A builder of assembly stations needs a small pneumatic rotary table to turn, tilt and transfer parts between two end positions. The builder is itself a supplier to a large car maker, and its contract is reopened every year. It therefore wants one unit for all its stations, set on site to each job and serviced by its own fitters. Mounting faces must not change once approved.

The table cycles through every shift, indoors, at 5 to 50 °C. Tubes reach it at one end only. Tool wires pass through its centre. The fitter sets each end position by hand, and it must not shift when the air pressure changes.

The maker is a pneumatics shop with its own machining. It has no laser marker, and its smallest milling cutter is 1.5 mm.

| Need | Target or limit |
|---|---|
| Yearly volume | 12,000 |
| Swing | 190°, each end adjustable inward by 80° or more |
| Air | 0.1 to 1.0 MPa, filtered, not lubricated |
| Torque | 1.83 N m at 0.5 MPa; 3.66 N m at 1 MPa |
| Speed | 90° in 0.2 s with 0.0002 kg m²; in 1 s with 0.005 kg m² |
| Load on table face | 14 kg (137 N) along the axis, 147 N sideways, 4 N m tilt |
| Clear centre hole | 8 mm or more |
| Size, mass | 160 × 75 × 60 mm high, 1.1 kg |
| Machine | two M10 threads 76 apart, or M8 screws from above; 17 H9 register; 4 mm locating pins; four M6 on 76 × 34 on top |
| Tool | eight M6 on a 43 circle, 28 H9 recess, 60 h9 rim, 4 mm pin |
| Air connection | M5, from the end or the long side |
| Position sensing | customer's 4 mm round magnetic switches |

# The design

Sizes are in mm. X runs along the unit, Y across it and Z up from the mounting face.

**What the limits ask for**

1. **Load cases.** The hardest static case is 1 MPa against an end stop. The hardest moving case is the fast swing: 90° in 0.2 s is 7.85 rad/s on average. If the table arrives at twice that, it carries ½ × 0.0002 × 15.7² = 0.025 J. The slow, heavy case gives the same energy, so one cushion serves both.

**Turning air into torque within 60 mm of height**

2. **Two opposed rack pistons turn one pinion.** A vane would be compact, but its seal has corners that leak, and stops adjustable over 80° would need an arm outside. A single rack piston needs twice the area, so a 25.5 bore in place of two of 18. With the same walls above and below, that adds 7.5 to the 54 height and breaks the limit. It also loads the pinion's bearings with its whole tooth force, up to 509 N, all through the swing. Two opposed pistons give a pure couple while they turn the table; only against a stop do their tooth forces add up on the bearings.

3. **Bore 18, pitch radius 8.** Each piston gives 254 mm² × 0.5 MPa = 127 N. Two on a radius of 8 give 2.04 N m, or 1.83 after an assumed 10% loss. The stroke is 8 × 3.316 rad = 26.5. With a radius of 10, the stroke, pistons and bolts grow, and the 142 length becomes about 159 before the wider pinion gets its room.

4. **Module 1, 16 teeth, profile shift 0.5.** The shift prevents undercut and thickens the roots. The rack teeth are cut straight into the round piston and are 8.1 wide at the tip. With the 254 N of one piston at the tip, bending is 6 × 254 × 2.25 / (8.1 × 2.43²) = 72 MPa. Contact stress decides: about 580 MPa at 1 MPa of air, by estimate. It must still be compared with what unhardened 303 endures; if that is less, the racks need a hardened surface. The pistons are cold-drawn 303 stainless, which doesn't hide their magnets from the switches. The pinion is 42CrMo4 with hardened teeth.

**Feeding four chambers from one end**

5. **Air crosses over in the blind cover.** Each line must feed the near chamber of one bore and the far chamber of the other. Outside tubes would occupy the closed end. Instead, a 3 mm passage runs through the body beside each bore, and two channels in the blind cover swap sides. They nest without crossing. Each passes over a bore that it must not feed, so a separate plate closes them off. The narrowest hole is 2 mm. The fast swing moves 6.4 cm³ in 0.2 s, about 10 m/s through it.

6. **Seals stay clear of the pinion.** The inner edge of a piston seal comes no nearer than 26.5 − 13.3 = 13.2 to the centre, and the pinion's cavity ends at 11. The cavity therefore carries no pressure and needs no shaft seal. Split acetal rings keep the pistons off the bores.

**Carrying the tool on one bearing**

7. **The upper bearing locates, the lower one guides.** A 25 × 42 × 9 bearing has both rings clamped and takes thrust both ways. The pinion's foot slides in a 12 × 21 × 5 bearing, so the two don't fight. With 147 N at the table face, the upper bearing sees about 250 N and the lower 104 N. A tilt of 4 N m adds up to 4 / 0.0287 = 140 N to each. Against a stop at 1 MPa, one piston pushes on the other through the pinion, with 2 × 254 N at the teeth: about 195 N more on the upper bearing and 314 N on the lower.

8. **A strap-clamp retainer.** It bears on a foot round its rim and on the outer ring, which stands 1.2 above the body. It tilts slightly until both bear, so rings 8.88 to 9 wide are all clamped. At 4 N m of tilt, the ring needs about 2 × 4 / 0.020 = 400 N to stay seated. The clamp is estimated at 4 kN or more.

9. **The table clamps the inner ring.** Its spigot stops 0.2 short of the pinion, so six M4 screws pull the ring against the pinion's collar. The 9 mm hole runs through both.

**An end position that ignores pressure**

10. **Rubber first, then steel.** Two M10 × 1 bolts meet the pistons. One turn is 1 mm, or 7.2° of table. Each carries a rubber pad standing 1.1 out of a cup. The pad is flush at about 38 N, and at 0.1 MPa the pistons already push 46 N. From there the steel rim sets the angle. At 1 MPa it bears 509 N / 16.9 mm² = 30 MPa. A rubber-faced stop alone would let the angle follow the pressure. A bonded thread seal under each lock nut keeps air from winding out along the thread.

**Making 12,000 a year**

- Body: 6063 extrusion, so bores, passages and switch grooves come with the section; then sawn, machined, honed and anodised.
- Covers and channel plate: A380 die castings with drafted grooves and air ways; sealing faces are machined.
- Pistons: turned from bar, then teeth, magnet slot and key notch cut.
- Pinion: turned, teeth shaped because a hob would run into the collar, hardened, journals ground.
- Table and retainer: turned 6061. The scale is engraved; the index marks use the 1.5 cutter.
- Stop bolts: cold formed, thread rolled, tip drilled.
- Seals, gaskets and pads: moulded NBR, which suits grease and 50 °C. Wear rings: moulded acetal. Push nuts: stamped 301.
- Bought: bearings, magnets, screws, pin, lock nuts, thread seals, plugs and label. There is no wiring. Two tubes come from an outside 5/2 valve with exhaust throttles.

**Assembly and service**

1. Bond the magnets into the pistons. Fit the wear rings and the port-end seals.
2. Press the upper bearing and pin onto the pinion. Press the lower bearing into the body.
3. Grease the bores and teeth. Slide the pistons in from the port end on keyed setting plugs. Fit the blind-end seals and push nuts from the other end, so that no lip crosses the cavity.
4. Lower the pinion between the racks, with its pin as the timing mark. Fit the retainer, crosswise to 4 N m.
5. Lay the channel seal in the blind cover and screw the plate on. Lay a gasket at each end. Screw on both covers.
6. Fit the table, crosswise to 2 N m. Thread locker goes on the table, retainer and plate screws.
7. Push the pads into the stop bolts. Fit the bolts, greased thread seals, nuts and side plugs. Set the angle under air and test for leaks.

Before any service, prop a tilted part, shut off the air supply and then vent both ports. For new seals, remove the covers, table, retainer and pinion, then take the blind-end push nuts and seals off before drawing out the pistons. Refitting takes new push nuts and the setting plugs, which have still to be drawn and supplied to the buyer's fitters.

**Check against the brief**

| Target | Verdict |
|---|---|
| Swing 190°, ends adjustable 80° | Met: 190°, 95° at each end |
| Torque 1.83 and 3.66 N m | To be tested; rests on the 10% loss, with no margin; a greater loss calls for wider bores |
| Air 0.1 to 1.0 MPa, 5 to 50 °C | Leakage and dry-air life to be tested |
| 90° in 0.2 s and 1 s with the stated inertias | To be tested; the pad is estimated at just 0.025 J, which the load alone can bring, and the table and pistons add theirs; the throttles must slow the arrival, or shock absorbers be added outside |
| 137 N, 147 N, 4 N m | To be tested; at worst, against a stop at 1 MPa, about 590 N on the upper bearing and 560 N on the lower, with 137 N of thrust |
| End position steady with pressure | To be tested; only 46 N against 38 N at 0.1 MPa, so a load torque over 8 N × 8 mm = 0.064 N m against the air lifts the piston off the rim; such jobs need a softer pad and outside shock absorbers |
| Centre hole 8 | Met: 9 |
| 160 × 75 × 60 | Met: 142 × 68 × 54, over bolts and plugs |
| 1.1 kg | Met by estimate: about 1 kg |
| Machine, tool and M5 air interfaces | Met: M10 76 apart with 8.6 bores for M8, 17 H9, M6 on 76 × 34; M6 on 43, 28 H9, 60 h9; 4 H9 pin slots; M5 at end and side |
| 4 mm magnetic switches | The 4.2 grooves fit; whether the magnets trip the switches is to be tested |
| Cycling through every shift | Not shown: the buyer must give the cycles, then tooth, bearing and pad life be worked out |
| Mounting faces fixed once approved | Open until approval; wider bores, with the same walls, would raise the top and table faces, so the torque must be tested first |
| Turn, tilt and transfer parts | Tilting missed: a tilted part can fall when the air fails |
| 12,000 a year | Not costed; tooling is chosen for it |

**Trade-offs I accept**

- The lower cover screws' heads clear the mounting face by only 0.45, and their holes leave about 1.5 of cover wall.
- The retainer's clearance bores leave 1.0 of wall to the bearing seat. Seat and retainer step must be true to 0.02 in depth.
- Tool screws may enter the table by 10 at most; the retainer lies 0.5 below.
- The A2-70 table screws must not be tightened as hard as stronger ones.

**A tilted part when the air fails**

There is no brake, so without air a tilted part can swing down on a fitter's hand. The need to tilt is therefore missed, and the unit must not be released for it until each M5 port in use has a piloted check valve with a hand vent, which the model that follows lacks. The valve has still to be chosen. It must open at 0.1 MPa, pass the fast swing's 6.4 cm³ in 0.2 s and, in an end port, leave room for a spanner on the lock nut, whose flange comes within 8.6 of the port's axis. Whether it opens and passes enough air, and how long the seals then hold the part, must be tested.

design.py (build123d, millimetres) builds the pieces and their assembly, and ends with product, the parts list, where each made piece names the folder of its shop programs. Its other words: bodies: what moves as one, the first standing still; joins: how the copies of a body hold; joints: a tree, each at 0 in the pose drawn; after: joints that move first; holds_by: the pair that keeps a setting, or hand, or load; flexible: thin and springy; stops: copies that meet at the end of a range; couples: gears, screws, belts and cables; order: each copy with the way it comes from, and how far; show: about six seconds of the product at work; stands: false if it is held, hung or bolted down; mounted: what a wall, door or bench holds; comes_out: pulls right out; bends: pressed aside as the other moves; carries: the load of its use; yearly: how many are made in a year; spec: the ratings, loads, sizes and flows of such a product; drives: what moves each axis; tools: tool points with their payload. Part 1 of 2:

FILE: design.py
"""Pneumatic rotary table, size 20: two rack pistons turn a hollow pinion and its table through 190 degrees.

The unit's own frame: X along the bores toward the blind cover, Y across the body, Z from the base through the table.
Covers, plate and gaskets are drawn with x = Y, y = Z and z away from the body; round pieces about their z.
"""
import math

from build123d import *


# Body: an extrusion with both bores, both air passages and the switch grooves
body_l, body_w, body_h, body_r = 93, 65, 37, 0.5
bore_d, bore_y, bore_z = 18, 15.25, 16  # 30.5 apart, which gives the racks a face 10 wide
bore_lead, bore_lead_angle = 0.4, 30  # for the seals' lips
passage_d, port_y, port_z = 3, 23.5, 30  # passages
switch_d, switch_gap, switch_y, switch_zs = 4.2, 3.2, 30.1, (10, 22)  # for 4 mm round magnetic switches
reliefs, relief_run, relief_r = ((13.1, 18.9, 2.3), (25.1, 34, 2.5)), 1.2, 1  # from Z, to Z, depth
band_y, band_depth = 28, 0.4
gutter_y0, gutter_y1, gutter_depth, gutter_run = 10, 21, 1.6, 1.4
top_channel_y, top_channel_depth = 12, 0.5
mount_x, mount_d, mount_depth, mount_bore = 38, 10, 15, 8.6  # M10 from below, or M8 ISO 4762 from above
mount_cbore_d, mount_seat_z = 14, 28
top_hole_y, top_hole_d, top_hole_depth = 17, 6, 8  # four M6 on 76 x 34
centring_d = 17  # H9 register in the base
slot_w, slot_travel, slot_depth = 4, 2, 4.5  # H9 locating slots for 4 mm ISO 2338 pins
base_slot_r, top_slot_r, top_slot_angle = 24, 36, 45
cavity_d, collar_room_d, collar_room_z = 22, 36, 26
lead_in = 0.3  # chamfer on bores, spigots and threads
label_l, label_w, label_t = 37, 7.6, 0.1

# Threads: pitch and tapping drill, by major diameter
PITCH = {3: 0.5, 4: 0.7, 5: 0.8, 6: 1.0, 10: 1.5}
TAP_DRILL = {3: 2.5, 4: 3.3, 5: 4.2, 6: 5.0, 10: mount_bore}
CLEARANCE = {3: 3.4, 4: 4.5, 5: 5.5}
drill_angle = 140

# Bearings: bore, outside, width, then the inner ring's outside and the outer ring's inside
lower_bearing, lower_bearing_z = (12, 21, 5, 14.9, 18.6), 2.5  # 6801
upper_bearing, upper_bearing_z = (25, 42, 9, 30.2, 37), 29.2  # 6905
shield_gap, shield_sunk = 0.25, 0.3
ball_share, ball_play = 0.55, 0.02  # the balls' size as a share of the section, and their play in the raceway
# The upper bearing locates the pinion, with both rings clamped. The lower one only guides it: the foot slides in its inner ring.
head_press, seat_press = 0.01, 0.02  # k5 head journal; N7 lower seat
foot_play, foot_float = 0.02, 0.3  # f6 foot journal, and its shoulder's distance from the ring
pilot_play = 0.04  # of the table's spigot in the upper bearing, and of the retainer round it
table_gap = 0.2  # between spigot and pinion, so that the table's screws clamp the inner ring
# The retainer is a strap clamp: its screws pull between a foot round its rim and the outer ring. Its section tilts either
# way until both bear, so it clamps any ring from 8.88 to 9 wide, with 4 kN or more. Seat and step are 0.02 true in depth.
retainer_gap = 0.1  # under the foot, with the widest ring and the screws loose
retainer_foot_d, retainer_relief = 56, 0.2

# Rack and pinion: a bolt turn of 1 mm is 7.2 degrees, and 190 degrees are 26.5 mm of stroke
module, pinion_teeth, pressure_angle, shift, backlash = 1, 16, 20, 0.5, 0.05
rack_teeth = 11  # at either zero of the scale, the second tooth from the end stands on the centre line
pitch_r = module * pinion_teeth / 2
tip_r, root_r = pitch_r + module * (1 + shift), pitch_r + module * (shift - 1.25)
rack_line = bore_y - pitch_r - shift * module  # from the piston's axis
swing, overtravel = 190, 5
half_stroke = pitch_r * math.radians(swing / 2)

# Pinion
hollow_d = 9  # for the tool's wires and tubes
neck_d, teeth_z0, teeth_z1 = 13.8, 8.5, 23  # the neck is the gear shaper's run-out
collar_d, collar_z, head_z = 30, 26.5, 35
undercut_w, undercut_depth = 0.9, 0.25  # run-outs for the grinding wheel
table_screw_d, table_screw_l, table_screw_r, table_screws, table_screw_angle = 4, 16, 9, 6, 30
pin_d, pin_l, pin_r, pin_angle = 3, 6, 9.5, 60
pin_press, pin_hole_depth, pin_play, pin_room_depth = 0.02, 3.5, 0.03, 4.5  # in the pinion, then in the table

# Retainer and table
retainer_d, retainer_t, retainer_bore = 61, 6.5, 37  # rim h9
retainer_pitch, retainer_screw_d, retainer_screw_l = 35, 5, 12
retainer_cbore_d, retainer_cbore_depth = 10, 2.8
# The body's threads begin under a clearance bore, so that each screw stretches over 5.3 and keeps its preload.
# Their holes end flat, 1.2 above the cylinder bores.
retainer_free_depth, retainer_tap_depth, retainer_drill_depth = 1.5, 9.5, 10.8
index_cutter_d, index_depth, index_l, index_marks = 1.5, 0.12, 3, 4  # index marks, milled with the smallest cutter
table_d, table_t, table_z, table_chamfer = 60, 10, 54, 0.8  # rim h9
hub_d, hub_z = 34, 40
recess_d, recess_depth, screw_recess_d = 28, 6, 26  # H9 register for the tool
tool_hole_d, tool_hole_r, tool_holes = 6, 21.5, 8  # eight M6 on a 43 circle
table_slot_r, table_slot_angle = 20.5, 22.5
tick_w, tick_angle, tick_step, fine_span = 0.25, 60, 5, 10
tick_l, fine_tick_l, zero_tick_l = 3.5, 3, 4.5

# Rack piston, about its middle; the plain end, toward -z, meets the stop bolt
piston_l, piston_d, land = 65, 17.5, 2
gland_d, gland_w, spigot_d = 13.4, 4, 7
ring_z, ring_groove_w, ring_groove_d = 24.5, 2, 16  # wear ring grooves
ring_d, ring_w, ring_split = 17.8, 1.8, 1.2
flat_l = 44  # the flat that carries the teeth
key_w, key_l, key_depth = 3, 4, 1  # a notch in the stop face, behind the teeth, for the key of the setting plug
magnet_z, magnet_t, magnet_r, magnet_depth, magnet_play = 1.5, 3.4, 8.5, 5.25, 0.2
seal_w, seal_heel_d, seal_lip_d, seal_grip_d = 3.7, 17.3, 18.6, 13.1  # free sizes
sleeve_d, cleft_depth, cleft_w, lip_root_z, lip_t, lip_band, lip_back = 14.8, 2.2, 0.5, 1.2, 0.7, 0.25, 0.4  # of the seal
push_nut_d, push_nut_t, push_nut_window_d, claws = 15.6, 0.3, 11.8, 6
claw_w, claw_root, claw_angle, claw_bend_r, claw_bite = 2.8, 5.5, 25, 1.2, 0.1  # free sizes

# End covers
cover_t, cover_inset, cover_r, cover_edge, cover_draft = 12, 0.3, 1.2, 0.7, 1.5
notch_w, notch_draft, rim_notch_w = 4.3, 1, 5.2
pocket_w, pocket_depth, pocket_draft, pocket_edge = 9, 5.5, 2, 0.5
cover_screw_d, cover_screw_l, cover_tap_depth = 5, 16, 11
cover_screw_at = [(side * y, z) for y, z in ((24.5, 4.7), (10.5, 31.8)) for side in (-1, 1)]  # the lower heads stay clear of the mounting face
core_draft, core_depth, core_r, port_core_r, core_floor_r, groove_wall = 3, 8, 1.5, 1.1, 0.5, 1
# Lightening pockets: Y, Z, wide, high
port_cover_pockets = [(0, bore_z, 16, 13.5), (0, 30.6, 8.5, 7.6), (0, 3.55, 33, 4)]
crescent_r, crescent_angle = 6.1, 55  # a curved pocket beside each stop bolt's thread
blind_cover_pockets = [(0, 31, 8.5, 5.5), (-8.2, bore_z, 8, 2.6), (11.7, bore_z, 15, 2.6)]
air_recess_d, air_recess_depth, air_way_w = 16, 1.7, 2.4
groove_draft, air_draft = 9, 7  # on the cast seal grooves and air ways, whose widths are those at the mouth
port_d, port_depth, port_drill_depth, side_port_depth = 5, 5, 8.4, 6.2  # M5 x 0.8 for push-in fittings to ISO 16030
side_port_x, side_seat_y, side_seat_d = 5.8, 31.9, 8.5
air_hole_d = 2  # the narrowest place of each line
stop_y, stop_d, stop_pitch = 13.75, 10, 1  # M10 x 1

# Channel plate, gaskets and the crossing channels of the blind cover
plate_t, plate_play, plate_draft, plate_recess_depth = 4.5, 0.15, 2, 1
rim_t, rim_r = 1.6, 3.2
rim_gap = 0.15  # the plate stands 0.04 to 0.26 proud of the rim, so that the cover's screws always clamp through it
plate_screw_d, plate_screw_l, plate_cbore_d, plate_cbore_depth, plate_tap_depth = 3, 6, 6.2, 2.6, 5
cord_w, cord_h, cord_r, groove_w, groove_depth = 1.2, 1.4, 0.5, 1.85, 1.1
gasket_r, ear_r, tie_z = 10.1, 3.2, 8.6
channel_depth, channel_low_z, channel_high_z, channel_low_y, channel_high_y = 2.2, 9.5, 22.5, 16, 14

# Stop bolt, pad, nut, seal washer and port plug
bolt_l, bolt_chamfer, bolt_socket, bolt_socket_depth = 37.5, 0.8, 5, 5
# The pad lies in a cup in the bolt's tip, with room to bulge. Struck, it takes up 0.025 J. At 38 N it is flush, a sixth shorter,
# and from there on the piston bears on the cup's steel rim, which fixes the end angle from 0.1 to 1 MPa.
cup_d, cup_depth, pad_hole_d, pad_hole_depth, jig_drill_angle = 7, 5, 3.5, 11, 118
pad_d, pad_proud, pad_stem_d, pad_end_z = 6, 1.1, 3.8, 10  # free sizes; 75 Shore A
pad_vent_d = 1.5  # lets the air out of the blind hole behind the stem
nut_af, nut_h, nut_flange_d, nut_flange_t, nut_angle = 14, 8, 17, 1.8, 14
washer_d, washer_bore, washer_t, washer_lip_squeeze = 17, 12.5, 1.8, 0.2
# The washer's lip tapers to a bore under the thread's root, so that it shuts the groove that winds out through the nut
washer_lip_d, washer_lip_t = 8.6, 0.4  # free sizes
plug_head_d, plug_head_t, plug_l, plug_socket, plug_seal_d, plug_seal_t = 8, 1.6, 5.5, 2.5, 7.4, 0.5

# Sizes that follow
table_under_z, spigot_z = table_z - table_t, head_z + table_gap
bore_lead_l = bore_lead / math.tan(math.radians(bore_lead_angle))
foot_d, head_d = lower_bearing[0] - foot_play, upper_bearing[0] + head_press
foot_shoulder_z = lower_bearing_z + lower_bearing[2] + foot_float
lower_seat_d = lower_bearing[1] - seat_press
cavity_z = lower_bearing_z + lower_bearing[2] + lead_in
seat_lead_z = body_h - top_channel_depth - lead_in
index_r = (retainer_d + index_cutter_d) / 2 - index_depth
upper_bearing_top = upper_bearing_z + upper_bearing[2]
gland_z = piston_l / 2 - land - gland_w  # the shoulder behind each seal
key_z = key_depth - key_w / 2 - piston_l / 2
stop_face_x = -half_stroke - piston_l / 2
cover_w, cover_h = body_w - 2 * cover_inset, body_h - 2 * cover_inset
bores = [(side * bore_y, bore_z) for side in (-1, 1)]
ports = [(side * port_y, port_z) for side in (-1, 1)]
stops = [(side * stop_y, bore_z) for side in (-1, 1)]
notches = [(side * switch_y, z) for side in (-1, 1) for z in switch_zs]
ear_slope = (port_y - channel_low_y) / (port_z - channel_low_z)
channel_bend_y = port_y - ear_slope * (port_z - channel_high_z)
# Each channel leads from one passage to the far chamber of the other bore
channels = [[(-port_y, port_z), (-channel_low_y, channel_low_z), (channel_low_y, channel_low_z)],
            [(port_y, port_z), (channel_bend_y, channel_high_z), (-channel_high_y, channel_high_z)]]
UP = (Align.CENTER, Align.CENTER, Align.MIN)


def polar(radius, angle):
    return radius * math.cos(math.radians(angle)), radius * math.sin(math.radians(angle))


def drill_point(d, angle=drill_angle):
    return d / 2 / math.tan(math.radians(angle / 2))


def drilled_depth(d, thread_depth):
    """The tapping drill's full diameter runs on two pitches under the thread."""
    return thread_depth + 2 * PITCH[d]


def turned(outline):
    """The solid of an outline of (radius, z) about the z axis."""
    with BuildPart() as solid:
        with BuildSketch(Plane.XZ):
            Polygon(*outline, align=None)
        revolve(axis=Axis.Z)
    return solid.part


def blind_hole(d, depth, angle=drill_angle):
    """A drilled hole, from z = 0 down."""
    return turned([(0, 0), (d / 2, 0), (d / 2, -depth), (0, -depth - drill_point(d, angle))])


def tapped_hole(d, thread_depth, depth=None):
    """A countersunk, tapped blind hole, from z = 0 down."""
    core, depth = TAP_DRILL[d] / 2, depth or drilled_depth(d, thread_depth)
    return turned([(0, 0), (d / 2 + lead_in, 0), (d / 2, -lead_in), (d / 2, -thread_depth), (core, -thread_depth),
                   (core, -depth), (0, -depth - drill_point(2 * core))])


def through_hole(d, length):
    """A hole with a lead-in at both ends, from z = 0 down."""
    return turned([(0, 0), (d / 2 + lead_in, 0), (d / 2, -lead_in), (d / 2, lead_in - length), (d / 2 + lead_in, -length), (0, -length)])


def stroke(points, width):
    """A round-ended band along a chain of points."""
    with BuildSketch() as band:
        for a, b in zip(points, points[1:]):
            with Locations(((a[0] + b[0]) / 2, (a[1] + b[1]) / 2)):
                SlotCenterToCenter(math.dist(a, b), width, rotation=math.degrees(math.atan2(b[1] - a[1], b[0] - a[0])))
    return band.sketch


def locating_slot(radius, angle):
    return stroke([polar(radius, angle), polar(radius + slot_travel, angle)], slot_w)


# ---------------------------------------------------------------- housing

def body_section(bore=bore_d, top_stock=0.0):
    """The extruded section, with x = Y and y = Z."""
    side, top = body_w / 2, body_h + top_stock
    with BuildSketch() as section:
        with BuildLine():
            rounded = [(gutter_y0, 0), (gutter_y0 + gutter_run, gutter_depth), (gutter_y1 - gutter_run + band_depth, gutter_depth), (gutter_y1, band_depth)]
            flank = [p for z0, z1, deep in reliefs for p in ((side, z0), (side - deep, z0 + relief_run), (side - deep, z1 - relief_run), (side, z1))]
            Polyline((0, 0), *rounded, (band_y - band_depth, band_depth), (band_y, 0), (side, 0), *flank, (side, top),
                     (top_channel_y + top_stock, top), (top_channel_y - top_channel_depth, body_h - top_channel_depth), (0, body_h - top_channel_depth), close=True)
        make_face()
        for z in switch_zs:
            with Locations((switch_y, z)):
                Circle(switch_d / 2, mode=Mode.SUBTRACT)
                Rectangle(switch_d, switch_gap, align=(Align.MIN, Align.CENTER), mode=Mode.SUBTRACT)
        fillet([v for v in section.vertices() if any(math.dist((v.X, v.Y), p) < 0.01 for p in rounded + flank if p[0] < side)], relief_r)
        fillet([v for v in section.vertices() if v.X > side - 0.01], body_r)
        with Locations(bores[1]):
            Circle(bore / 2, mode=Mode.SUBTRACT)
        with Locations(ports[1]):
            Circle(passage_d / 2, mode=Mode.SUBTRACT)
        mirror(about=Plane.YZ)
    return section.sketch


def retainer_screw_hole():
    """A clearance bore, then the thread, in a flat-bottomed hole from z = 0 down."""
    free, major, core = CLEARANCE[retainer_screw_d] / 2, retainer_screw_d / 2, TAP_DRILL[retainer_screw_d] / 2
    return turned([(0, 0), (free, 0), (free, -retainer_free_depth), (major, -retainer_free_depth - drill_point(2 * (free - major))),
                   (major, -retainer_tap_depth), (core, -retainer_tap_depth), (core, -retainer_drill_depth), (0, -retainer_drill_depth)])


def make_body():
    lower_r, upper_r = lower_seat_d / 2, upper_bearing[1] / 2
    with BuildPart() as body:
        extrude(Plane.YZ * body_section(), amount=body_l / 2, both=True)
        # both ends: lead-ins for the seals, threads for the covers
        for turn in (0, 180):
            end = Rot(0, 0, turn) * Plane.YZ.offset(body_l / 2).location
            with Locations(*[end * Pos(at) for at in bores]):
                add(turned([(0, 0), (bore_d / 2 + bore_lead, 0), (bore_d / 2, -bore_lead_l), (0, -bore_lead_l)]), mode=Mode.SUBTRACT)
            with Locations(*[end * Pos(at) for at in cover_screw_at]):
                add(tapped_hole(cover_screw_d, cover_tap_depth), mode=Mode.SUBTRACT)
        # register, lower bearing seat, pinion cavity, room for the collar, upper bearing seat
        add(turned([(0, 0), (centring_d / 2 + lead_in, 0), (centring_d / 2, lead_in), (centring_d / 2, lower_bearing_z), (lower_r, lower_bearing_z),
                    (lower_r, cavity_z), (cavity_d / 2, cavity_z + (cavity_d / 2 - lower_r)), (cavity_d / 2, collar_room_z), (collar_room_d / 2, collar_room_z),
                    (collar_room_d / 2, upper_bearing_z), (upper_r, upper_bearing_z), (upper_r, seat_lead_z), (upper_r + body_h - seat_lead_z, body_h), (0, body_h)]),
            mode=Mode.SUBTRACT)
        # mounting holes
        with Locations((mount_x, 0), (-mount_x, 0)):
            add(turned([(0, 0), (mount_d / 2 + lead_in, 0), (mount_d / 2, lead_in), (mount_d / 2, mount_depth), (mount_bore / 2, mount_depth),
                        (mount_bore / 2, mount_seat_z), (mount_cbore_d / 2, mount_seat_z), (mount_cbore_d / 2, body_h), (0, body_h)]), mode=Mode.SUBTRACT)
        with Locations((0, 0, body_h)):
            with GridLocations(2 * mount_x, 2 * top_hole_y, 2, 2):
                add(tapped_hole(top_hole_d, top_hole_depth), mode=Mode.SUBTRACT)
            with GridLocations(retainer_pitch, retainer_pitch, 2, 2):
                add(retainer_screw_hole(), mode=Mode.SUBTRACT)
        extrude(locating_slot(base_slot_r, 0), amount=slot_depth, dir=(0, 0, 1), mode=Mode.SUBTRACT)
        extrude(Pos(0, 0, body_h) * locating_slot(top_slot_r, top_slot_angle), amount=slot_depth, dir=(0, 0, -1), mode=Mode.SUBTRACT)
    return body.part


def gasket_line(width, closed_ears):
    """A ring round each bore with an ear round its passage, and two ties. Open ears join passage and bore."""
    with BuildSketch() as line:
        for z in (bore_z - tie_z, bore_z + tie_z):
            with Locations((0, z)):
                Rectangle(2 * bore_y, width)
        for bore, port in zip(bores, ports):
            add(stroke([bore, port], 2 * ear_r + width))
            if closed_ears:
                add(stroke([bore, port], 2 * ear_r - width), mode=Mode.SUBTRACT)
            with Locations(bore):
                Circle(gasket_r + width / 2)
                Circle(gasket_r - width / 2, mode=Mode.SUBTRACT)
            if not closed_ears:
                add(stroke([bore, port], 2 * ear_r - width), mode=Mode.SUBTRACT)
    return line.sketch


def channel_seal_line(width):
    """A cord round each of the two channels, closed along the right-hand slope."""
    low, high = channels
    with BuildSketch() as line:
        add(stroke(low + [high[0]], 2 * ear_r + width))
        add(stroke([(-channel_bend_y, channel_high_z), high[1]], 2 * ear_r + width))
        add(stroke(low, 2 * ear_r - width), mode=Mode.SUBTRACT)
        add(stroke(high, 2 * ear_r - width), mode=Mode.SUBTRACT)
        # the middle cell, round the plate's screw, carries no air
        with Locations((0, bore_z)):
            cell_h = channel_high_z - channel_low_z - 2 * ear_r - width
            cell_y = (channel_low_y + channel_bend_y) / 2
            lean = ear_slope * cell_h / 2
            reach = math.hypot(1, ear_slope)
            left, right = -cell_y + (ear_r + width / 2) * reach, cell_y + (ear_r - width / 2) * reach
            Polygon((left + lean, -cell_h / 2), (right - lean, -cell_h / 2), (right + lean, cell_h / 2), (left - lean, cell_h / 2), align=None, mode=Mode.SUBTRACT)
    return line.sketch


def open_slot(at, way, width):
    """A round-ended slot that runs from a point out through the edge."""
    return stroke([at, (at[0] + 2 * width * way[0], at[1] + 2 * width * way[1])], width)


def notch_slots(width):
    return [open_slot(at, (math.copysign(1, at[0]), 0), width) for at in notches]


def screw_slots(width):
    return [open_slot(at, (0, math.copysign(1, at[1] - bore_z)), width) for at in cover_screw_at]


def screw_pocket_block():
    """A block round the cover with the four screw pockets, their rims blended into the outer face."""
    with BuildPart() as block:
        with Locations((0, body_h / 2)):
            Box(2 * body_w, 3 * body_h, cover_t, align=UP)
        for slot in screw_slots(pocket_w):
            extrude(Pos(0, 0, cover_t - pocket_depth) * slot, amount=pocket_depth, dir=(0, 0, 1), taper=-pocket_draft, mode=Mode.SUBTRACT)
        fillet([edge for rim in block.faces().sort_by(Axis.Z)[-1].inner_wires() for edge in rim.edges()], pocket_edge)
    return block.part


def cover_blank():
    """What both covers share: the drafted outside, four switch notches and four open screw pockets."""
    with BuildPart() as cover:
        with BuildSketch():
            with Locations((0, body_h / 2)):
                RectangleRounded(cover_w, cover_h, cover_r)
        extrude(amount=cover_t, taper=cover_draft)
        for slot in notch_slots(notch_w):
            extrude(slot, amount=cover_t, dir=(0, 0, 1), taper=-notch_draft, mode=Mode.SUBTRACT)
        fillet(cover.faces().sort_by(Axis.Z)[-1].edges(), cover_edge)
        add(screw_pocket_block(), mode=Mode.INTERSECT)
    return cover.part


def lightening(plan, floor_z, depth):
    """Drafted pockets that keep a die casting's walls even."""
    with BuildPart() as cores:
        extrude(Pos(0, 0, floor_z) * plan, amount=depth, dir=(0, 0, 1), taper=core_draft)
        fillet(cores.faces().group_by(Axis.Z)[-1].edges(), core_floor_r)
    return cores.part


def pocket_plan(pockets):
    with BuildSketch() as plan:
        for y, z, wide, high in pockets:
            with Locations((y, z)):
                RectangleRounded(wide, high, min(core_r, min(wide, high) / 2 - 0.1))
    return plan.sketch


def port_cover_pocket_plan():
    """The middle and lower pockets follow the gasket's rings."""
    with BuildSketch() as plan:
        for y, z, wide, high in port_cover_pockets:
            with Locations((y, z)):
                Rectangle(wide, high)
        with Locations(*bores):
            Circle(gasket_r + groove_w / 2 + groove_wall, mode=Mode.SUBTRACT)
        fillet(plan.vertices(), port_core_r)
    return plan.sketch


def die_rib(plan, depth, angle, root=0.0):
    """The steel that forms a cast groove: as wide as the plan at z = 0, and narrower toward the groove's floor. It begins root lower."""
    with BuildPart() as rib:
        extrude(Pos(0, 0, -root) * plan, amount=root + depth, dir=(0, 0, 1))
        draft(rib.faces().filter_by(Plane.XY, reverse=True), Plane.XY, angle)
    return rib.part


def air_ways(plan, depth, root=0.0):
    """A shallow cast recess or air way, drafted, with a rounded floor."""
    with BuildPart() as core:
        add(die_rib(plan, depth, air_draft, root))
        fillet(core.faces().group_by(Axis.Z)[-1].edges(), core_floor_r)
    return core.part


def port_cover_cores():
    """Gasket groove, both air ways with their crescents, and the lightening pockets, in the inner face."""
    with BuildPart() as cores:
        add(die_rib(gasket_line(groove_w, False), groove_depth, groove_draft))
        with BuildSketch(mode=Mode.PRIVATE) as recess:
            with Locations(bores[1]):
                Circle(air_recess_d / 2)
        with BuildSketch(mode=Mode.PRIVATE) as crescent:
            with BuildLine() as middle:
                CenterArc(bores[1], crescent_r, -crescent_angle, 2 * crescent_angle)
            SlotArc(middle.edge(), air_way_w)
        for core in (air_ways(recess.sketch, air_recess_depth), air_ways(stroke([bores[1], ports[1]], air_way_w), channel_depth),
                     lightening(crescent.sketch, groove_depth, core_depth - groove_depth)):
            add(core)
            mirror(core, about=Plane.YZ)
        add(lightening(port_cover_pocket_plan(), 0, core_depth))
    return cores.part


def port_cover_casting():
    with BuildPart() as cover:
        add(cover_blank())
        add(port_cover_cores(), mode=Mode.SUBTRACT)
    return cover.part


def make_port_cover():
    with BuildPart() as cover:
        add(port_cover_casting())
        with Locations(*cover_screw_at):
            Cylinder(CLEARANCE[cover_screw_d] / 2, cover_t, align=UP, mode=Mode.SUBTRACT)
        with Locations(*stops):
            add(turned([(0, 0), (stop_d / 2, 0), (stop_d / 2, cover_t - lead_in), (stop_d / 2 + lead_in, cover_t), (0, cover_t)]), mode=Mode.SUBTRACT)
        # each line: an end port, a small hole to the inner face, and a side port that meets them
        with Locations(*ports):
            Cylinder(air_hole_d / 2, cover_t, align=UP, mode=Mode.SUBTRACT)
            with Locations((0, 0, cover_t)):
                add(tapped_hole(port_d, port_depth, port_drill_depth), mode=Mode.SUBTRACT)
        for side in (-1, 1):
            with Locations(Plane((side * side_seat_y, port_z, side_port_x), z_dir=(side, 0, 0))):
                Cylinder(side_seat_d / 2, 1, align=UP, mode=Mode.SUBTRACT)
                add(tapped_hole(port_d, side_port_depth, side_seat_y - port_y), mode=Mode.SUBTRACT)
    return cover.part


def plate_room(inset=0.0):
    """The outline of the blind cover's recess."""
    with BuildSketch() as room:
        with Locations((0, body_h / 2)):
            RectangleRounded(cover_w - 2 * (rim_t + inset), cover_h - 2 * (rim_t + inset), rim_r - inset)
    return room.sketch


def blind_cover_cores(root=0.0):
    """Seal groove, both air channels and the lightening pockets, in the floor of the recess. Their draft runs on through root, the floor's stock."""
    with BuildPart() as cores:
        with Locations((0, 0, plate_t)):
            add(die_rib(channel_seal_line(groove_w), groove_depth, groove_draft, root))
            for channel in channels:
                add(air_ways(stroke(channel, air_way_w), channel_depth, root))
            for pocket in pocket_plan(blind_cover_pockets).faces():
                add(air_ways(pocket, core_depth - plate_t, root))
    return cores.part


def rim_notches():
    """The switch notches are wider where they pass the rim and the plate."""
    with BuildPart() as cores:
        for slot in notch_slots(rim_notch_w):
            extrude(slot, amount=plate_t, dir=(0, 0, 1), taper=plate_draft)
    return cores.part


def make_blind_cover():
    with BuildPart() as cover:
        add(cover_blank())
        extrude(plate_room(), amount=plate_t, dir=(0, 0, 1), mode=Mode.SUBTRACT)
        split(bisect_by=Plane.XY.offset(rim_gap))
        add(rim_notches(), mode=Mode.SUBTRACT)
        add(blind_cover_cores(), mode=Mode.SUBTRACT)
        with Locations(*cover_screw_at):
            Cylinder(CLEARANCE[cover_screw_d] / 2, cover_t, align=UP, mode=Mode.SUBTRACT)
        with Locations(Plane((0, bore_z, plate_t), z_dir=(0, 0, -1))):
            add(tapped_hole(plate_screw_d, plate_tap_depth), mode=Mode.SUBTRACT)
    return cover.part


def channel_plate_blank():
    with BuildPart() as plate:
        extrude(plate_room(plate_play), amount=plate_t, dir=(0, 0, 1), taper=plate_draft)
        for slot in notch_slots(rim_notch_w - 2 * plate_play) + screw_slots(CLEARANCE[cover_screw_d]):
            extrude(slot, amount=plate_t, dir=(0, 0, 1), taper=-plate_draft, mode=Mode.SUBTRACT)
    return plate.part


def channel_plate_casting():
    with BuildPart() as plate:
        add(channel_plate_blank())
        add(die_rib(gasket_line(groove_w, True), groove_depth, groove_draft), mode=Mode.SUBTRACT)
        with Locations(*bores):
            Cone(air_recess_d / 2, air_recess_d / 2 - plate_recess_depth * math.tan(math.radians(groove_draft)), plate_recess_depth, align=UP, mode=Mode.SUBTRACT)
    return plate.part


plate_air_holes = [point for channel in channels for point in (channel[0], channel[-1])]


def make_channel_plate():
    with BuildPart() as plate:
        add(channel_plate_casting())
        with Locations(*plate_air_holes):
            Cylinder(air_hole_d / 2, plate_t, align=UP, mode=Mode.SUBTRACT)
        with Locations((0, bore_z)):
            Cylinder(CLEARANCE[plate_screw_d] / 2, plate_t, align=UP, mode=Mode.SUBTRACT)
            Cylinder(plate_cbore_d / 2, plate_cbore_depth, align=UP, mode=Mode.SUBTRACT)
    return plate.part


def corners(sketch):
    """The vertices at which an outline kinks."""
    found = []
    for vertex in sketch.vertices():
        ways = [e.tangent_at(t) for e in sketch.edges() for t in (0, 1) if (e @ t - vertex.center()).length < 1e-4]
        if ways[0].cross(ways[1]).length > 0.05:
            found.append(vertex)
    return found


def cord(line):
    """A moulded seal at its free height; the groove's floor is at z = cord_h."""
    with BuildPart() as seal:
        extrude(line.face().fillet_2d(cord_w / 2, corners(line.face())), amount=cord_h, dir=(0, 0, 1))
        fillet(seal.faces().filter_by(Plane.XY).edges(), cord_r)
    return seal.part


def make_port_gasket():
    return cord(gasket_line(cord_w, False))


def make_blind_gasket():
    return cord(gasket_line(cord_w, True))


def make_channel_seal():
    return cord(channel_seal_line(cord_w))


def make_label():
    with BuildPart() as label:
        Box(label_l, label_t, label_w, align=(Align.MIN, Align.MAX, Align.MIN))
    return label.part


# ---------------------------------------------------------------- pistons

def piston_outline():
    end, r, gland, groove = piston_l / 2, piston_d / 2, gland_d / 2, ring_groove_d / 2
    near, far = ring_z - ring_groove_w / 2, ring_z + ring_groove_w / 2
    return [(0, -end), (r - lead_in * 2, -end), (r, lead_in * 2 - end), (r, land - end), (gland, land - end), (gland, -gland_z), (r, -gland_z),
            (r, -far), (groove, -far), (groove, -near), (r, -near), (r, near), (groove, near), (groove, far), (r, far),
            (r, gland_z), (gland, gland_z), (gland, end - land - lead_in), (gland - lead_in, end - land), (spigot_d / 2, end - land),
            (spigot_d / 2, end - lead_in), (spigot_d / 2 - lead_in, end), (0, end)]


def make_rack_piston():
    pitch, slope = math.pi * module, math.tan(math.radians(pressure_angle))
    half_gap = pitch / 4 + backlash / 2
    root, tip = rack_line - 1.25 * module, rack_line + module
    with BuildPart() as piston:
        add(turned(piston_outline()))
        with Locations((tip, 0, 0)):
            Box(module, piston_d, flat_l, align=(Align.MIN, Align.CENTER, Align.CENTER), mode=Mode.SUBTRACT)
        with BuildSketch(Plane.XZ):
            with GridLocations(0, pitch, 1, rack_teeth + 1):
                low, high = half_gap - 1.25 * module * slope, half_gap + module * slope
                Polygon((root, -low), (tip, -high), (tip, high), (root, low), align=None)
        extrude(amount=piston_d / 2, both=True, mode=Mode.SUBTRACT)
        # a slot across the back takes the magnet
        with Locations((magnet_depth - piston_d / 2, 0, magnet_z)):
            Box(magnet_depth, piston_d, magnet_t + magnet_play, align=(Align.MAX, Align.CENTER, Align.CENTER), mode=Mode.SUBTRACT)
        with BuildSketch(Plane.YZ.offset(-piston_d / 2)):
            with Locations((0, key_z)):
                Circle(key_w / 2)
        extrude(amount=key_l, mode=Mode.SUBTRACT)
    return piston.part


def make_magnet():
    with BuildPart() as magnet:
        with BuildSketch():
            Circle(magnet_r)
            with Locations((magnet_depth - piston_d / 2, 0)):
                Rectangle(piston_d, piston_d, align=(Align.MIN, Align.CENTER), mode=Mode.SUBTRACT)
        extrude(amount=magnet_t / 2, both=True)
    return magnet.part


def piston_seal_outline():
    """The heel is at z = 0, and stands clear of the bore; only the thin lip, which opens toward the pressure, presses on it.
    The sleeve grips the piston and reaches past the lip, so that it alone meets the groove's wall or the push nut."""
    heel, lip, grip, sleeve = seal_heel_d / 2, seal_lip_d / 2, seal_grip_d / 2, sleeve_d / 2
    floor, tip = seal_w - cleft_depth, seal_w - lip_back
    return [(grip, 0), (heel, 0), (heel, lip_root_z), (lip, tip - 2 * lip_band), (lip, tip - lip_band), (lip - lip_t, tip),
            (sleeve + cleft_w, floor), (sleeve, floor), (sleeve, seal_w), (grip, seal_w)]


def make_piston_seal():
    return turned(piston_seal_outline())


def make_wear_ring():
    with BuildPart() as ring:
        with BuildSketch():
            Circle(ring_d / 2)
            Circle(ring_groove_d / 2, mode=Mode.SUBTRACT)
            Rectangle(ring_split, ring_d, align=(Align.CENTER, Align.MIN), mode=Mode.SUBTRACT)
        extrude(amount=ring_w / 2, both=True)
    return ring.part


def claw_leg():
    """The straight length of a claw, whose lower edge bites into the spigot."""
    a = math.radians(claw_angle)
    return (claw_root - (claw_bend_r + push_nut_t) * math.sin(a) - spigot_d / 2 + claw_bite) / math.cos(a)


def make_push_nut():
    with BuildPart() as claw:
        with BuildSketch(Plane.XZ):
            with BuildLine():
                Line((push_nut_window_d / 2, push_nut_t / 2), (claw_root, push_nut_t / 2))
                bend = JernArc((claw_root, push_nut_t / 2), (-1, 0), claw_bend_r + push_nut_t / 2, -claw_angle)
                Line(bend @ 1, bend @ 1 + (bend % 1) * claw_leg())
            trace(line_width=push_nut_t)
        extrude(amount=claw_w / 2, both=True)
    with BuildPart() as nut:
        with BuildSketch():
            Circle(push_nut_d / 2)
            Circle(push_nut_window_d / 2, mode=Mode.SUBTRACT)
        extrude(amount=push_nut_t)
        with PolarLocations(0, claws):
            add(claw.part)
    return nut.part


# ---------------------------------------------------------------- pinion, bearings and table

def pinion_gap():
    """One tooth space, centred on +x."""
    alpha = math.radians(pressure_angle)
    base_r = pitch_r * math.cos(alpha)
    involute = lambda a: math.tan(a) - a
    half_gap = (module * (math.pi / 2 - 2 * shift * math.tan(alpha)) + backlash) / (2 * pitch_r)
    radii = [base_r + (tip_r + 0.1 - base_r) * k / 6 for k in range(1, 7)]
    flank = [polar(r, math.degrees(half_gap - involute(alpha) + involute(math.acos(base_r / r)))) for r in radii]
    foot = (root_r, module / 4)
    with BuildSketch() as gap:
        with BuildLine():
            Polyline((root_r, 0), foot, flank[0])
            Spline(*flank)
            Polyline(flank[-1], (tip_r + module, flank[-1][1]), (tip_r + module, 0))
            mirror(about=Plane.XZ)
        make_face()
    return gap.sketch


def pinion_outline(stock=0.0):
    """stock is left on both journals for grinding."""
    bore, neck, collar = hollow_d / 2, neck_d / 2, collar_d / 2
    foot, head = foot_d / 2 + stock, head_d / 2 + stock
    z0, z1, c = lower_bearing_z, foot_shoulder_z, lead_in
    return [(bore + c, z0), (foot - c, z0), (foot, z0 + c), (foot, z1), (neck, z1), (neck, teeth_z0), (tip_r - 2 * c, teeth_z0), (tip_r, teeth_z0 + 2 * c),
            (tip_r, teeth_z1), (neck, teeth_z1), (neck, collar_z), (collar - c, collar_z), (collar, collar_z + c), (collar, upper_bearing_z), (head, upper_bearing_z),
            (head, head_z - 2 * c), (head - 2 * c, head_z), (bore + c, head_z), (bore, head_z - c), (bore, z0 + c)]


# Each undercut: its diameter, and where it begins
undercuts = [(lower_bearing[0] - 2 * undercut_depth, foot_shoulder_z - undercut_w), (upper_bearing[0] - 2 * undercut_depth, upper_bearing_z)]


def make_pinion():
    with BuildPart() as pinion:
        add(turned(pinion_outline()))
        for d, z in undercuts:
            with BuildSketch(Plane.XY.offset(z)):
                Circle(collar_d / 2)
                Circle(d / 2, mode=Mode.SUBTRACT)
            extrude(amount=undercut_w, mode=Mode.SUBTRACT)
        with BuildSketch(Plane.XY.offset(teeth_z0)):
            with PolarLocations(0, pinion_teeth):
                add(pinion_gap())
        extrude(amount=teeth_z1 - teeth_z0, mode=Mode.SUBTRACT)
        with Locations((0, 0, head_z)):
            with PolarLocations(table_screw_r, table_screws, table_screw_angle):
                r = table_screw_d / 2
                add(turned([(0, 0), (r + lead_in, 0), (r, -lead_in), (r, collar_z - head_z), (0, collar_z - head_z)]), mode=Mode.SUBTRACT)
            with Locations(polar(pin_r, pin_angle)):
                add(blind_hole(pin_d - pin_press, pin_hole_depth), mode=Mode.SUBTRACT)
    return pinion.part


def ball_row(bearing, play=0.0):
    """The room that the balls sweep."""
    bore, outside, width, _, _ = bearing
    with BuildPart() as row:
        with Locations((0, 0, width / 2)):
            Torus((bore + outside) / 4, ball_share * (outside - bore) / 4 + play)
    return row.part


def inner_ring(bearing):
    bore, _, width, shoulder, _ = bearing
    with BuildPart() as ring:
        Cylinder(shoulder / 2, width, align=UP)
        with Locations((0, 0, width)):
            add(through_hole(bore, width), mode=Mode.SUBTRACT)
        add(ball_row(bearing, ball_play), mode=Mode.SUBTRACT)
    return ring.part


def outer_ring(bearing):
    """The outer ring with its balls and both shields, as one solid"""
    _, outside, width, shoulder, lip = bearing
    r, c, inside = outside / 2, lead_in, shoulder / 2 + shield_gap
    half = [(inside, 2 * shield_sunk), (inside + c, 2 * shield_sunk), (inside + 2 * c, shield_sunk), (lip / 2, shield_sunk), (lip / 2, 0), (r - c, 0), (r, c)]
    with BuildPart() as ring:
        add(turned(half + [(x, width - z) for x, z in reversed(half)]))
        add(ball_row(bearing))
    return ring.part


def make_lower_inner_ring():
    return inner_ring(lower_bearing)


def make_lower_outer_ring():
    return outer_ring(lower_bearing)


def make_upper_inner_ring():
    return inner_ring(upper_bearing)


def make_upper_outer_ring():
    return outer_ring(upper_bearing)


def engraved_line(radius, z, length, width):
    """The V that an engraving cutter leaves along a rim, at +x, from z up."""
    depth = width / 2 / math.tan(math.radians(tick_angle / 2))
    with BuildPart() as line:
        with BuildSketch(Plane.XY.offset(z)):
            Polygon((radius - depth, 0), (radius + depth, -width), (radius + depth, width), align=None)
        extrude(amount=length)
    return line.part


def retainer_outline():
    """The body's top face is at z = 0."""
    r, bore, pilot, c = retainer_d / 2, retainer_bore / 2, (upper_bearing[1] + pilot_play) / 2, lead_in
    under, relief, step, top, foot = retainer_gap, retainer_gap + retainer_relief, upper_bearing_top - body_h, retainer_t, retainer_foot_d / 2
    return [(foot, under), (r - c, under), (r, under + c), (r, top - c), (r - c, top), (bore + c, top), (bore, top - c), (bore, step),
            (pilot, step), (pilot, relief + c), (pilot + c, relief), (foot - retainer_relief, relief)]


def make_retainer():
    with BuildPart() as retainer:
        add(turned(retainer_outline()))
        with Locations((0, 0, retainer_t)):
            with GridLocations(retainer_pitch, retainer_pitch, 2, 2):
                CounterBoreHole(CLEARANCE[retainer_screw_d] / 2, retainer_cbore_d / 2, retainer_cbore_depth)
        with Locations((0, 0, retainer_t - index_l)):
            with PolarLocations(index_r, index_marks):
                Cylinder(index_cutter_d / 2, index_l, align=UP, mode=Mode.SUBTRACT)
    return retainer.part


def table_outline():
    r, bore, spigot, c = table_d / 2, hollow_d / 2, (upper_bearing[0] - pilot_play) / 2, lead_in
    floor = table_z - recess_depth
    return [(bore + c, spigot_z), (spigot - c, spigot_z), (spigot, spigot_z + c), (spigot, upper_bearing_top), (collar_d / 2, upper_bearing_top), (collar_d / 2, hub_z),
            (hub_d / 2, hub_z), (hub_d / 2, table_under_z), (r - c, table_under_z), (r, table_under_z + c), (r, table_z - table_chamfer), (r - table_chamfer, table_z),
            (recess_d / 2 + table_chamfer, table_z), (recess_d / 2, table_z - table_chamfer), (recess_d / 2, floor), (screw_recess_d / 2, floor),
            (screw_recess_d / 2, table_under_z), (bore, table_under_z), (bore, spigot_z + c)]


def ticks():
    """(angle, length) over a quarter of the scale: every five degrees, and every degree near each zero."""
    return [(a, zero_tick_l if a == 0 else tick_l if a % tick_step == 0 else fine_tick_l) for a in range(-45, 45) if a % tick_step == 0 or abs(a) < fine_span]


def make_table():
    with BuildPart() as table:
        add(turned(table_outline()))
        with Locations((0, 0, table_z)):
            with PolarLocations(tool_hole_r, tool_holes):
                r = tool_hole_d / 2
                add(turned([(0, 0), (r + lead_in, 0), (r, -lead_in), (r, -table_t), (0, -table_t)]), mode=Mode.SUBTRACT)
            with PolarLocations(table_screw_r, table_screws, table_screw_angle):
                Hole(CLEARANCE[table_screw_d] / 2)
        with Locations(Plane((*polar(pin_r, pin_angle), spigot_z), z_dir=(0, 0, -1))):
            add(blind_hole(pin_d + pin_play, pin_room_depth), mode=Mode.SUBTRACT)
        extrude(Pos(0, 0, table_z) * locating_slot(table_slot_r, table_slot_angle), amount=slot_depth, dir=(0, 0, -1), mode=Mode.SUBTRACT)
        # the scale is engraved with a pointed cutter, not laser-marked
        add([Rot(0, 0, quarter + angle) * engraved_line(table_d / 2, table_under_z, length, tick_w) for quarter in range(0, 360, 90) for angle, length in ticks()],
            mode=Mode.SUBTRACT)
    return table.part


# ---------------------------------------------------------------- stops and ports

def make_stop_bolt():
    """The tip is at z = 0."""
    with BuildPart() as bolt:
        Cylinder(stop_d / 2, bolt_l, align=UP)
        chamfer(bolt.edges().filter_by(GeomType.CIRCLE), bolt_chamfer)
        with BuildSketch(Plane.XY.offset(bolt_l)):
            RegularPolygon(bolt_socket / 2, 6, major_radius=False)
        extrude(amount=-bolt_socket_depth, mode=Mode.SUBTRACT)
        for d, depth in ((cup_d, cup_depth), (pad_hole_d, pad_hole_depth)):
            add(blind_hole(d, depth, jig_drill_angle), rotation=(180, 0, 0), mode=Mode.SUBTRACT)
    return bolt.part


def pad_outline():
    """The bolt's tip is at z = 0. The head seats on the cup's conical floor, and the stem is tight in the hole behind it."""
    head, stem, vent, c = pad_d / 2, pad_stem_d / 2, pad_vent_d / 2, lead_in
    seat = [(d / 2, cup_depth + drill_point(cup_d - d, jig_drill_angle)) for d in (pad_d, pad_stem_d)]
    return [(vent, -pad_proud), (head - 2 * c, -pad_proud), (head, 2 * c - pad_proud), *seat, (stem, pad_end_z - 2 * c), (stem - c, pad_end_z), (vent, pad_end_z)]


def make_cushion_pad():
    return turned(pad_outline())


def make_lock_nut():
    corner = nut_af / math.sqrt(3)
    with BuildPart() as nut:
        with BuildSketch():
            RegularPolygon(nut_af / 2, 6, major_radius=False)
        extrude(amount=nut_h)
        add(turned([(0, 0), (corner, 0), (corner, nut_h - 0.7), (nut_af / 2 - 0.2, nut_h), (0, nut_h)]), mode=Mode.INTERSECT)
        flange = nut_flange_d / 2
        add(turned([(0, 0), (flange - lead_in, 0), (flange, lead_in), (flange, nut_flange_t), (nut_af / 2 - 0.2, nut_flange_t + 0.7), (0, nut_flange_t + 0.7)]))
        with Locations((0, 0, nut_h)):
            add(through_hole(stop_d, nut_h), mode=Mode.SUBTRACT)
    return nut.part


def make_seal_washer():
    with BuildPart() as washer:
        Cylinder(washer_d / 2, washer_t, align=UP)
        fillet(washer.edges().filter_by(GeomType.CIRCLE), lead_in)
        Hole(washer_bore / 2)
    return washer.part


def make_washer_lip():
    """The rubber that is bonded into the seal washer, at its free size."""
    s, inside, outside = washer_lip_squeeze, washer_lip_d / 2, washer_bore / 2
    bead = stop_d / 2 + 2 * s
    return turned([(inside, (washer_t - washer_lip_t) / 2), (bead, -s), (outside - s, -s), (outside, 0), (outside, washer_t), (outside - s, washer_t + s),
                   (bead, washer_t + s), (inside, (washer_t + washer_lip_t) / 2)])


def make_port_plug():
    with BuildPart() as plug:
        Cylinder(plug_head_d / 2, plug_head_t, align=UP)
        chamfer(plug.edges().sort_by(Axis.Z)[-1], lead_in)
        add(turned([(0, 0), (port_d / 2, 0), (port_d / 2, 0.5 - plug_l), (port_d / 2 - 0.5, -plug_l), (0, -plug_l)]))
        with BuildSketch(Plane.XY.offset(plug_head_t)):
            RegularPolygon(plug_socket / 2, 6, major_radius=False)
        extrude(amount=-plug_socket, mode=Mode.SUBTRACT)
    return plug.part


def make_plug_seal():
    with BuildPart() as seal:
        Cylinder(plug_seal_d / 2, 1.25 * plug_seal_t, align=UP)
        Hole(port_d / 2)
    return seal.part


# ---------------------------------------------------------------- standard screws and pin

def screw_shank(d, length):
    c = min(0.12 * d, 0.6)
    return [(0, -length), (d / 2 - c, -length), (d / 2, c - length), (d / 2, 0)]


def socket_screw(d, length, cap_d, key):
    with BuildPart() as screw:
        add(turned(screw_shank(d, length) + [(cap_d / 2 - 0.04 * d, 0), (cap_d / 2, 0.08 * d), (cap_d / 2, 0.9 * d), (cap_d / 2 - 0.08 * d, d), (0, d)]))
        with BuildSketch(Plane.XY.offset(d)):
            RegularPolygon(key / 2, 6, major_radius=False)
        extrude(amount=-0.55 * d, mode=Mode.SUBTRACT)
    return screw.part


def make_cover_screw():
    return socket_screw(cover_screw_d, cover_screw_l, 8.5, 4)


def make_table_screw():
    return socket_screw(table_screw_d, table_screw_l, 7, 3)


def domed_screw(d, length, cap_d, rim, crown_d, height):
    with BuildPart() as screw:
        with BuildSketch(Plane.XZ):
            with BuildLine():
                Polyline((crown_d / 2, height), (0, height), *screw_shank(d, length), (cap_d / 2, 0), (cap_d / 2, rim))
                RadiusArc((cap_d / 2, rim), (crown_d / 2, height), -cap_d / 2)
            make_face()
        revolve(axis=Axis.Z)
    return screw.part


def make_retainer_screw():
    with BuildPart() as screw:
        add(domed_screw(retainer_screw_d, retainer_screw_l, 9.5, 0.4, 3.8, 2.75))
        with BuildSketch(Plane.XY.offset(2.75)):
            RegularPolygon(1.5, 6, major_radius=False)
        extrude(amount=-1.7, mode=Mode.SUBTRACT)
    return screw.part


def make_plate_screw():
    with BuildPart() as screw:
        add(domed_screw(plate_screw_d, plate_screw_l, 5.6, 1.1, 3.2, 2.4))
        with BuildSketch(Plane.XY.offset(2.4)):
            Rectangle(3, 0.7)
            Rectangle(0.7, 3)
        extrude(amount=-1.4, mode=Mode.SUBTRACT)
    return screw.part


def make_table_pin():
    with BuildPart() as pin:
        Cylinder(pin_d / 2, pin_l, align=UP)
        chamfer(pin.edges().filter_by(GeomType.CIRCLE), lead_in)
    return pin.part


# ---------------------------------------------------------------- places

axis_height = side_seat_y + plug_seal_t + plug_head_t
UNIT = Pos(0, 0, axis_height) * Rot(-90, 0, 0)
TABLE = UNIT * Rot(0, 0, overtravel)
BLIND_END = UNIT * Plane.YZ.offset(body_l / 2).location
PORT_END = UNIT * Rot(0, 0, 180) * Plane.YZ.offset(body_l / 2).location
FLIP = Rot(180, 0, 0)
SIDES = (1, -1)  # A, B
PISTONS = [UNIT * Plane((-side * half_stroke, side * bore_y, bore_z), x_dir=(0, -side, 0), z_dir=(1, 0, 0)).location for side in SIDES]
STOPS = [PORT_END * Pos(-side * stop_y, bore_z) for side in SIDES]
PLUGS = [PORT_END * Plane((-side * side_seat_y, port_z, side_port_x), z_dir=(-side, 0, 0)).location for side in SIDES]
bolt_tip = -stop_face_x - body_l / 2  # from the port end of the body
cord_z = groove_depth - cord_h


def point(place, x=0, y=0, z=0):
    return [round(v, 3) for v in (place * Pos(x, y, z)).position]

if __name__ == "__main__":
    piston, seal, ring, push_nut, magnet = make_rack_piston(), make_piston_seal(), make_wear_ring(), make_push_nut(), make_magnet()
    bolt, pad, nut, washer, lip = make_stop_bolt(), make_cushion_pad(), make_lock_nut(), make_seal_washer(), make_washer_lip()
    plug, plug_seal = make_port_plug(), make_plug_seal()
    cover_screw, table_screw, retainer_screw = make_cover_screw(), make_table_screw(), make_retainer_screw()
    retainer_screw_z = body_h + retainer_t - retainer_cbore_depth
    assembly = Compound(children=[
        UNIT * make_body(),  # Body-1
        UNIT * Pos(-body_l / 2, -body_w / 2, body_r) * make_label(),  # Label-1
        PORT_END * make_port_cover(),  # Port cover-1
        PORT_END * Pos(0, 0, cord_z) * make_port_gasket(),  # Port gasket-1
        BLIND_END * make_blind_cover(),  # Blind cover-1
        BLIND_END * make_channel_plate(),  # Channel plate-1
        BLIND_END * Pos(0, 0, cord_z) * make_blind_gasket(),  # Blind gasket-1
        BLIND_END * Pos(0, 0, plate_t + cord_z) * make_channel_seal(),  # Channel seal-1
        BLIND_END * Pos(0, bore_z, plate_cbore_depth) * FLIP * make_plate_screw(),  # Plate screw-1
        *[end * Pos(y, z, cover_t - pocket_depth) * cover_screw for end in (BLIND_END, PORT_END) for y, z in cover_screw_at],  # Cover screw
        *[place * piston for place in PISTONS],  # Rack piston
        *[place * end * Pos(0, 0, gland_z) * seal for place in PISTONS for end in (FLIP, Location())],  # Piston seal
        *[place * Pos(0, 0, z) * ring for place in PISTONS for z in (-ring_z, ring_z)],  # Wear ring
        *[place * Pos(0, 0, piston_l / 2 - land) * push_nut for place in PISTONS],  # Push nut
        *[place * Pos(0, 0, magnet_z) * magnet for place in PISTONS],  # Magnet
        UNIT * Pos(0, 0, lower_bearing_z) * make_lower_outer_ring(),  # Lower bearing outer ring-1
        UNIT * Pos(0, 0, lower_bearing_z) * make_lower_inner_ring(),  # Lower bearing inner ring-1
        UNIT * Pos(0, 0, upper_bearing_z) * make_upper_outer_ring(),  # Upper bearing outer ring-1
        UNIT * Pos(0, 0, upper_bearing_z) * make_upper_inner_ring(),  # Upper bearing inner ring-1
        TABLE * make_pinion(),  # Pinion-1
        UNIT * Pos(0, 0, body_h) * make_retainer(),  # Retainer-1
        *[UNIT * Pos(0, 0, retainer_screw_z) * at * retainer_screw for at in GridLocations(retainer_pitch, retainer_pitch, 2, 2)],  # Retainer screw
        TABLE * Pos(*polar(pin_r, pin_angle), head_z - pin_l / 2) * make_table_pin(),  # Table pin-1
        TABLE * make_table(),  # Table-1
        *[TABLE * Pos(0, 0, table_under_z) * at * table_screw for at in PolarLocations(table_screw_r, table_screws, table_screw_angle)],  # Table screw
        *[place * Pos(0, 0, bolt_tip) * bolt for place in STOPS],  # Stop bolt
        *[place * Pos(0, 0, bolt_tip) * pad for place in STOPS],  # Cushion pad
        *[place * Pos(0, 0, cover_t) * washer for place in STOPS],  # Seal washer
        *[place * Pos(0, 0, cover_t) * lip for place in STOPS],  # Seal washer lip
        *[place * Pos(0, 0, cover_t + washer_t) * Rot(0, 0, nut_angle) * nut for place in STOPS],  # Lock nut
        *[place * Pos(0, 0, plug_seal_t) * plug for place in PLUGS],  # Port plug
        *[place * plug_seal for place in PLUGS],  # Plug seal
    ])


def copies(name, *numbers):
    return [f"{name}-{n}" for n in numbers]


def thread(male, d, pitch, z0, z1):
    return [{"male": male, "d": d, "pitch": pitch, "from": [0, 0, z0], "to": [0, 0, z1]}]


def piston_copies(n):
    return [f"Rack piston-{n}", f"Magnet-{n}", f"Push nut-{n}", *copies("Piston seal", 2 * n - 1, 2 * n), *copies("Wear ring", 2 * n - 1, 2 * n)]


def piston_steps(n):
    """The blind end's seal and push nut stay off until the piston is in its bore."""
    return [{"put": [f"Rack piston-{n}"]},
            {"put": [f"Magnet-{n}"], "from": [0, 0, -SIDES[n - 1]], "travel": 10},
            {"put": [f"Wear ring-{2 * n - 1}"], "from": PORT_WAY, "travel": 15},
            {"put": [f"Wear ring-{2 * n}"], "from": BLIND_WAY, "travel": 15},
            {"put": [f"Piston seal-{2 * n - 1}"], "from": PORT_WAY, "travel": 12}]


PORT_WAY, BLIND_WAY, TABLE_WAY = [-1, 0, 0], [1, 0, 0], [0, 1, 0]
LINES = ((1, "A"), (2, "B"))
mm_per_degree, full_stroke = math.radians(pitch_r), 2 * half_stroke
setting_turn = int(360 * half_stroke / stop_pitch)
nut_off_turn = int(360 * (bolt_tip + bolt_l - cover_t - washer_t) / stop_pitch)
thread_seal = f"bonded thread seal washer for M{stop_d} x {stop_pitch}, steel and NBR, lip bore {washer_lip_d}"
anodised, matt_anodised, cast_grey, nickel = "#dcdcde anodised aluminium", "#bab8b6 anodised aluminium", "#9e9993 paint", "nickel"
product = {
    "name": "Pneumatic rotary table, size 20, with stop bolts",
    "yearly": 12000,
    "pieces": {
        "Body": {"folder": "body", "material": "aluminium 6063-T6", "finish": anodised},
        "Port cover": {"folder": "port_cover", "material": "aluminium A380", "finish": cast_grey,
                       "threads": [{"male": False, "d": stop_d, "pitch": stop_pitch, "from": [*at, air_recess_depth], "to": [*at, cover_t]} for at in stops]},
        "Blind cover": {"folder": "blind_cover", "material": "aluminium A380", "finish": cast_grey},
        "Channel plate": {"folder": "channel_plate", "material": "aluminium A380", "finish": "#8e8c86 chromated aluminium"},
        "Channel seal": {"folder": "channel_seal", "material": "rubber NBR", "finish": "black rubber"},
        "Port gasket": {"folder": "port_gasket", "material": "rubber NBR", "finish": "black rubber"},
        "Blind gasket": {"folder": "blind_gasket", "material": "rubber NBR", "finish": "black rubber"},
        # Cold-drawn bar, and not magnetic, so that the switches see the magnet
        "Rack piston": {"folder": "rack_piston", "material": "stainless steel 303", "finish": "stainless steel"},
        "Piston seal": {"folder": "piston_seal", "material": "rubber NBR", "finish": "black rubber"},
        "Wear ring": {"folder": "wear_ring", "material": "acetal (POM)", "finish": "white plastic", "flexible": True},
        "Push nut": {"folder": "push_nut", "material": "stainless spring steel 301", "finish": "stainless steel", "flexible": True},
        "Pinion": {"folder": "pinion", "material": "alloy steel 42CrMo4", "finish": "steel", "inside": "blackened steel"},
        "Retainer": {"folder": "retainer", "material": "aluminium 6061-T6", "finish": matt_anodised},
        "Table": {"folder": "table", "material": "aluminium 6061-T6", "finish": matt_anodised},
        "Stop bolt": {"folder": "stop_bolt", "material": "bolt steel 23MnB4", "finish": nickel, "threads": thread(True, stop_d, stop_pitch, 0, bolt_l)},
        "Cushion pad": {"folder": "cushion_pad", "material": "rubber NBR", "finish": "black rubber"},
        "Magnet": {"bought": f"NdFeB segment magnet R{magnet_r} x {magnet_r + magnet_depth - piston_d / 2:g} x {magnet_t}", "material": "NdFeB", "finish": nickel, "grams": 1.5},
        "Lower bearing outer ring": {"bought": "BEARING 6801", "finish": "steel"},
        "Lower bearing inner ring": {"bought": "BEARING 6801", "finish": "steel"},
        "Upper bearing outer ring": {"bought": "deep groove ball bearing 6905 ZZ, 25 x 42 x 9", "material": "bearing steel 100Cr6", "finish": "steel", "grams": 28},
        "Upper bearing inner ring": {"bought": "deep groove ball bearing 6905 ZZ, 25 x 42 x 9", "material": "bearing steel 100Cr6", "finish": "steel", "grams": 14},
        "Lock nut": {"bought": "flanged hexagon nut M10 x 1, 14 across flats", "material": "steel", "finish": nickel, "grams": 7, "threads": thread(False, stop_d, stop_pitch, 0, nut_h)},
        "Seal washer": {"bought": thread_seal, "material": "steel", "finish": "#b5b04e zinc steel", "grams": 1.5},
        "Seal washer lip": {"bought": thread_seal, "material": "rubber NBR", "finish": "black rubber", "grams": 0.1},
        "Port plug": {"bought": "socket blanking plug M5", "material": "brass", "finish": nickel, "grams": 1.2, "threads": thread(True, port_d, PITCH[port_d], 0, -plug_l)},
        "Plug seal": {"bought": "M5 port gasket, NBR on a stainless core", "material": "rubber NBR", "finish": "black rubber", "grams": 0.02},
        "Label": {"bought": "self-adhesive polyester rating label", "material": "PET", "finish": "#cfcfd6 plastic", "grams": 0.04},
        "Cover screw": {"bought": f"ISO4762 M{cover_screw_d}x{cover_screw_l}", "finish": nickel},
        "Table screw": {"bought": f"ISO4762 M{table_screw_d}x{table_screw_l}", "finish": "stainless steel"},
        "Retainer screw": {"bought": f"ISO7380 M{retainer_screw_d}x{retainer_screw_l}", "finish": "zinc steel"},
        "Plate screw": {"bought": f"ISO7045 M{plate_screw_d}x{plate_screw_l}", "finish": "zinc steel"},
        "Table pin": {"bought": f"ISO2338 {pin_d}x{pin_l}", "finish": "steel"},
    },
    "bodies": {
        "housing": ["Body-1"],
        "table": ["Pinion-1", "Table-1", "Table pin-1", "Lower bearing inner ring-1", "Upper bearing inner ring-1", *copies("Table screw", *range(1, table_screws + 1))],
        "piston A": piston_copies(1),
        "piston B": piston_copies(2),
        **{f"stop bolt {line}": [f"Stop bolt-{n}", f"Cushion pad-{n}"] for n, line in LINES},
        **{f"lock nut {line}": [f"Lock nut-{n}"] for n, line in LINES},
    },
    "joins": [
        ["Label-1", "Body-1", "glue"],
        ["Lower bearing outer ring-1", "Body-1", "press"],
        ["Upper bearing inner ring-1", "Pinion-1", "press"],
        ["Table pin-1", "Pinion-1", "press"],
        *[[f"Magnet-{n}", f"Rack piston-{n}", "glue"] for n in (1, 2)],  # epoxy, on the slot's floor and both flanks
        # Pushed on, then held by the push nut's claws and by the pad's tight stem
        *[[f"Push nut-{n}", f"Rack piston-{n}", "press"] for n in (1, 2)],
        *[[f"Cushion pad-{n}", f"Stop bolt-{n}", "press"] for n in (1, 2)],
    ],
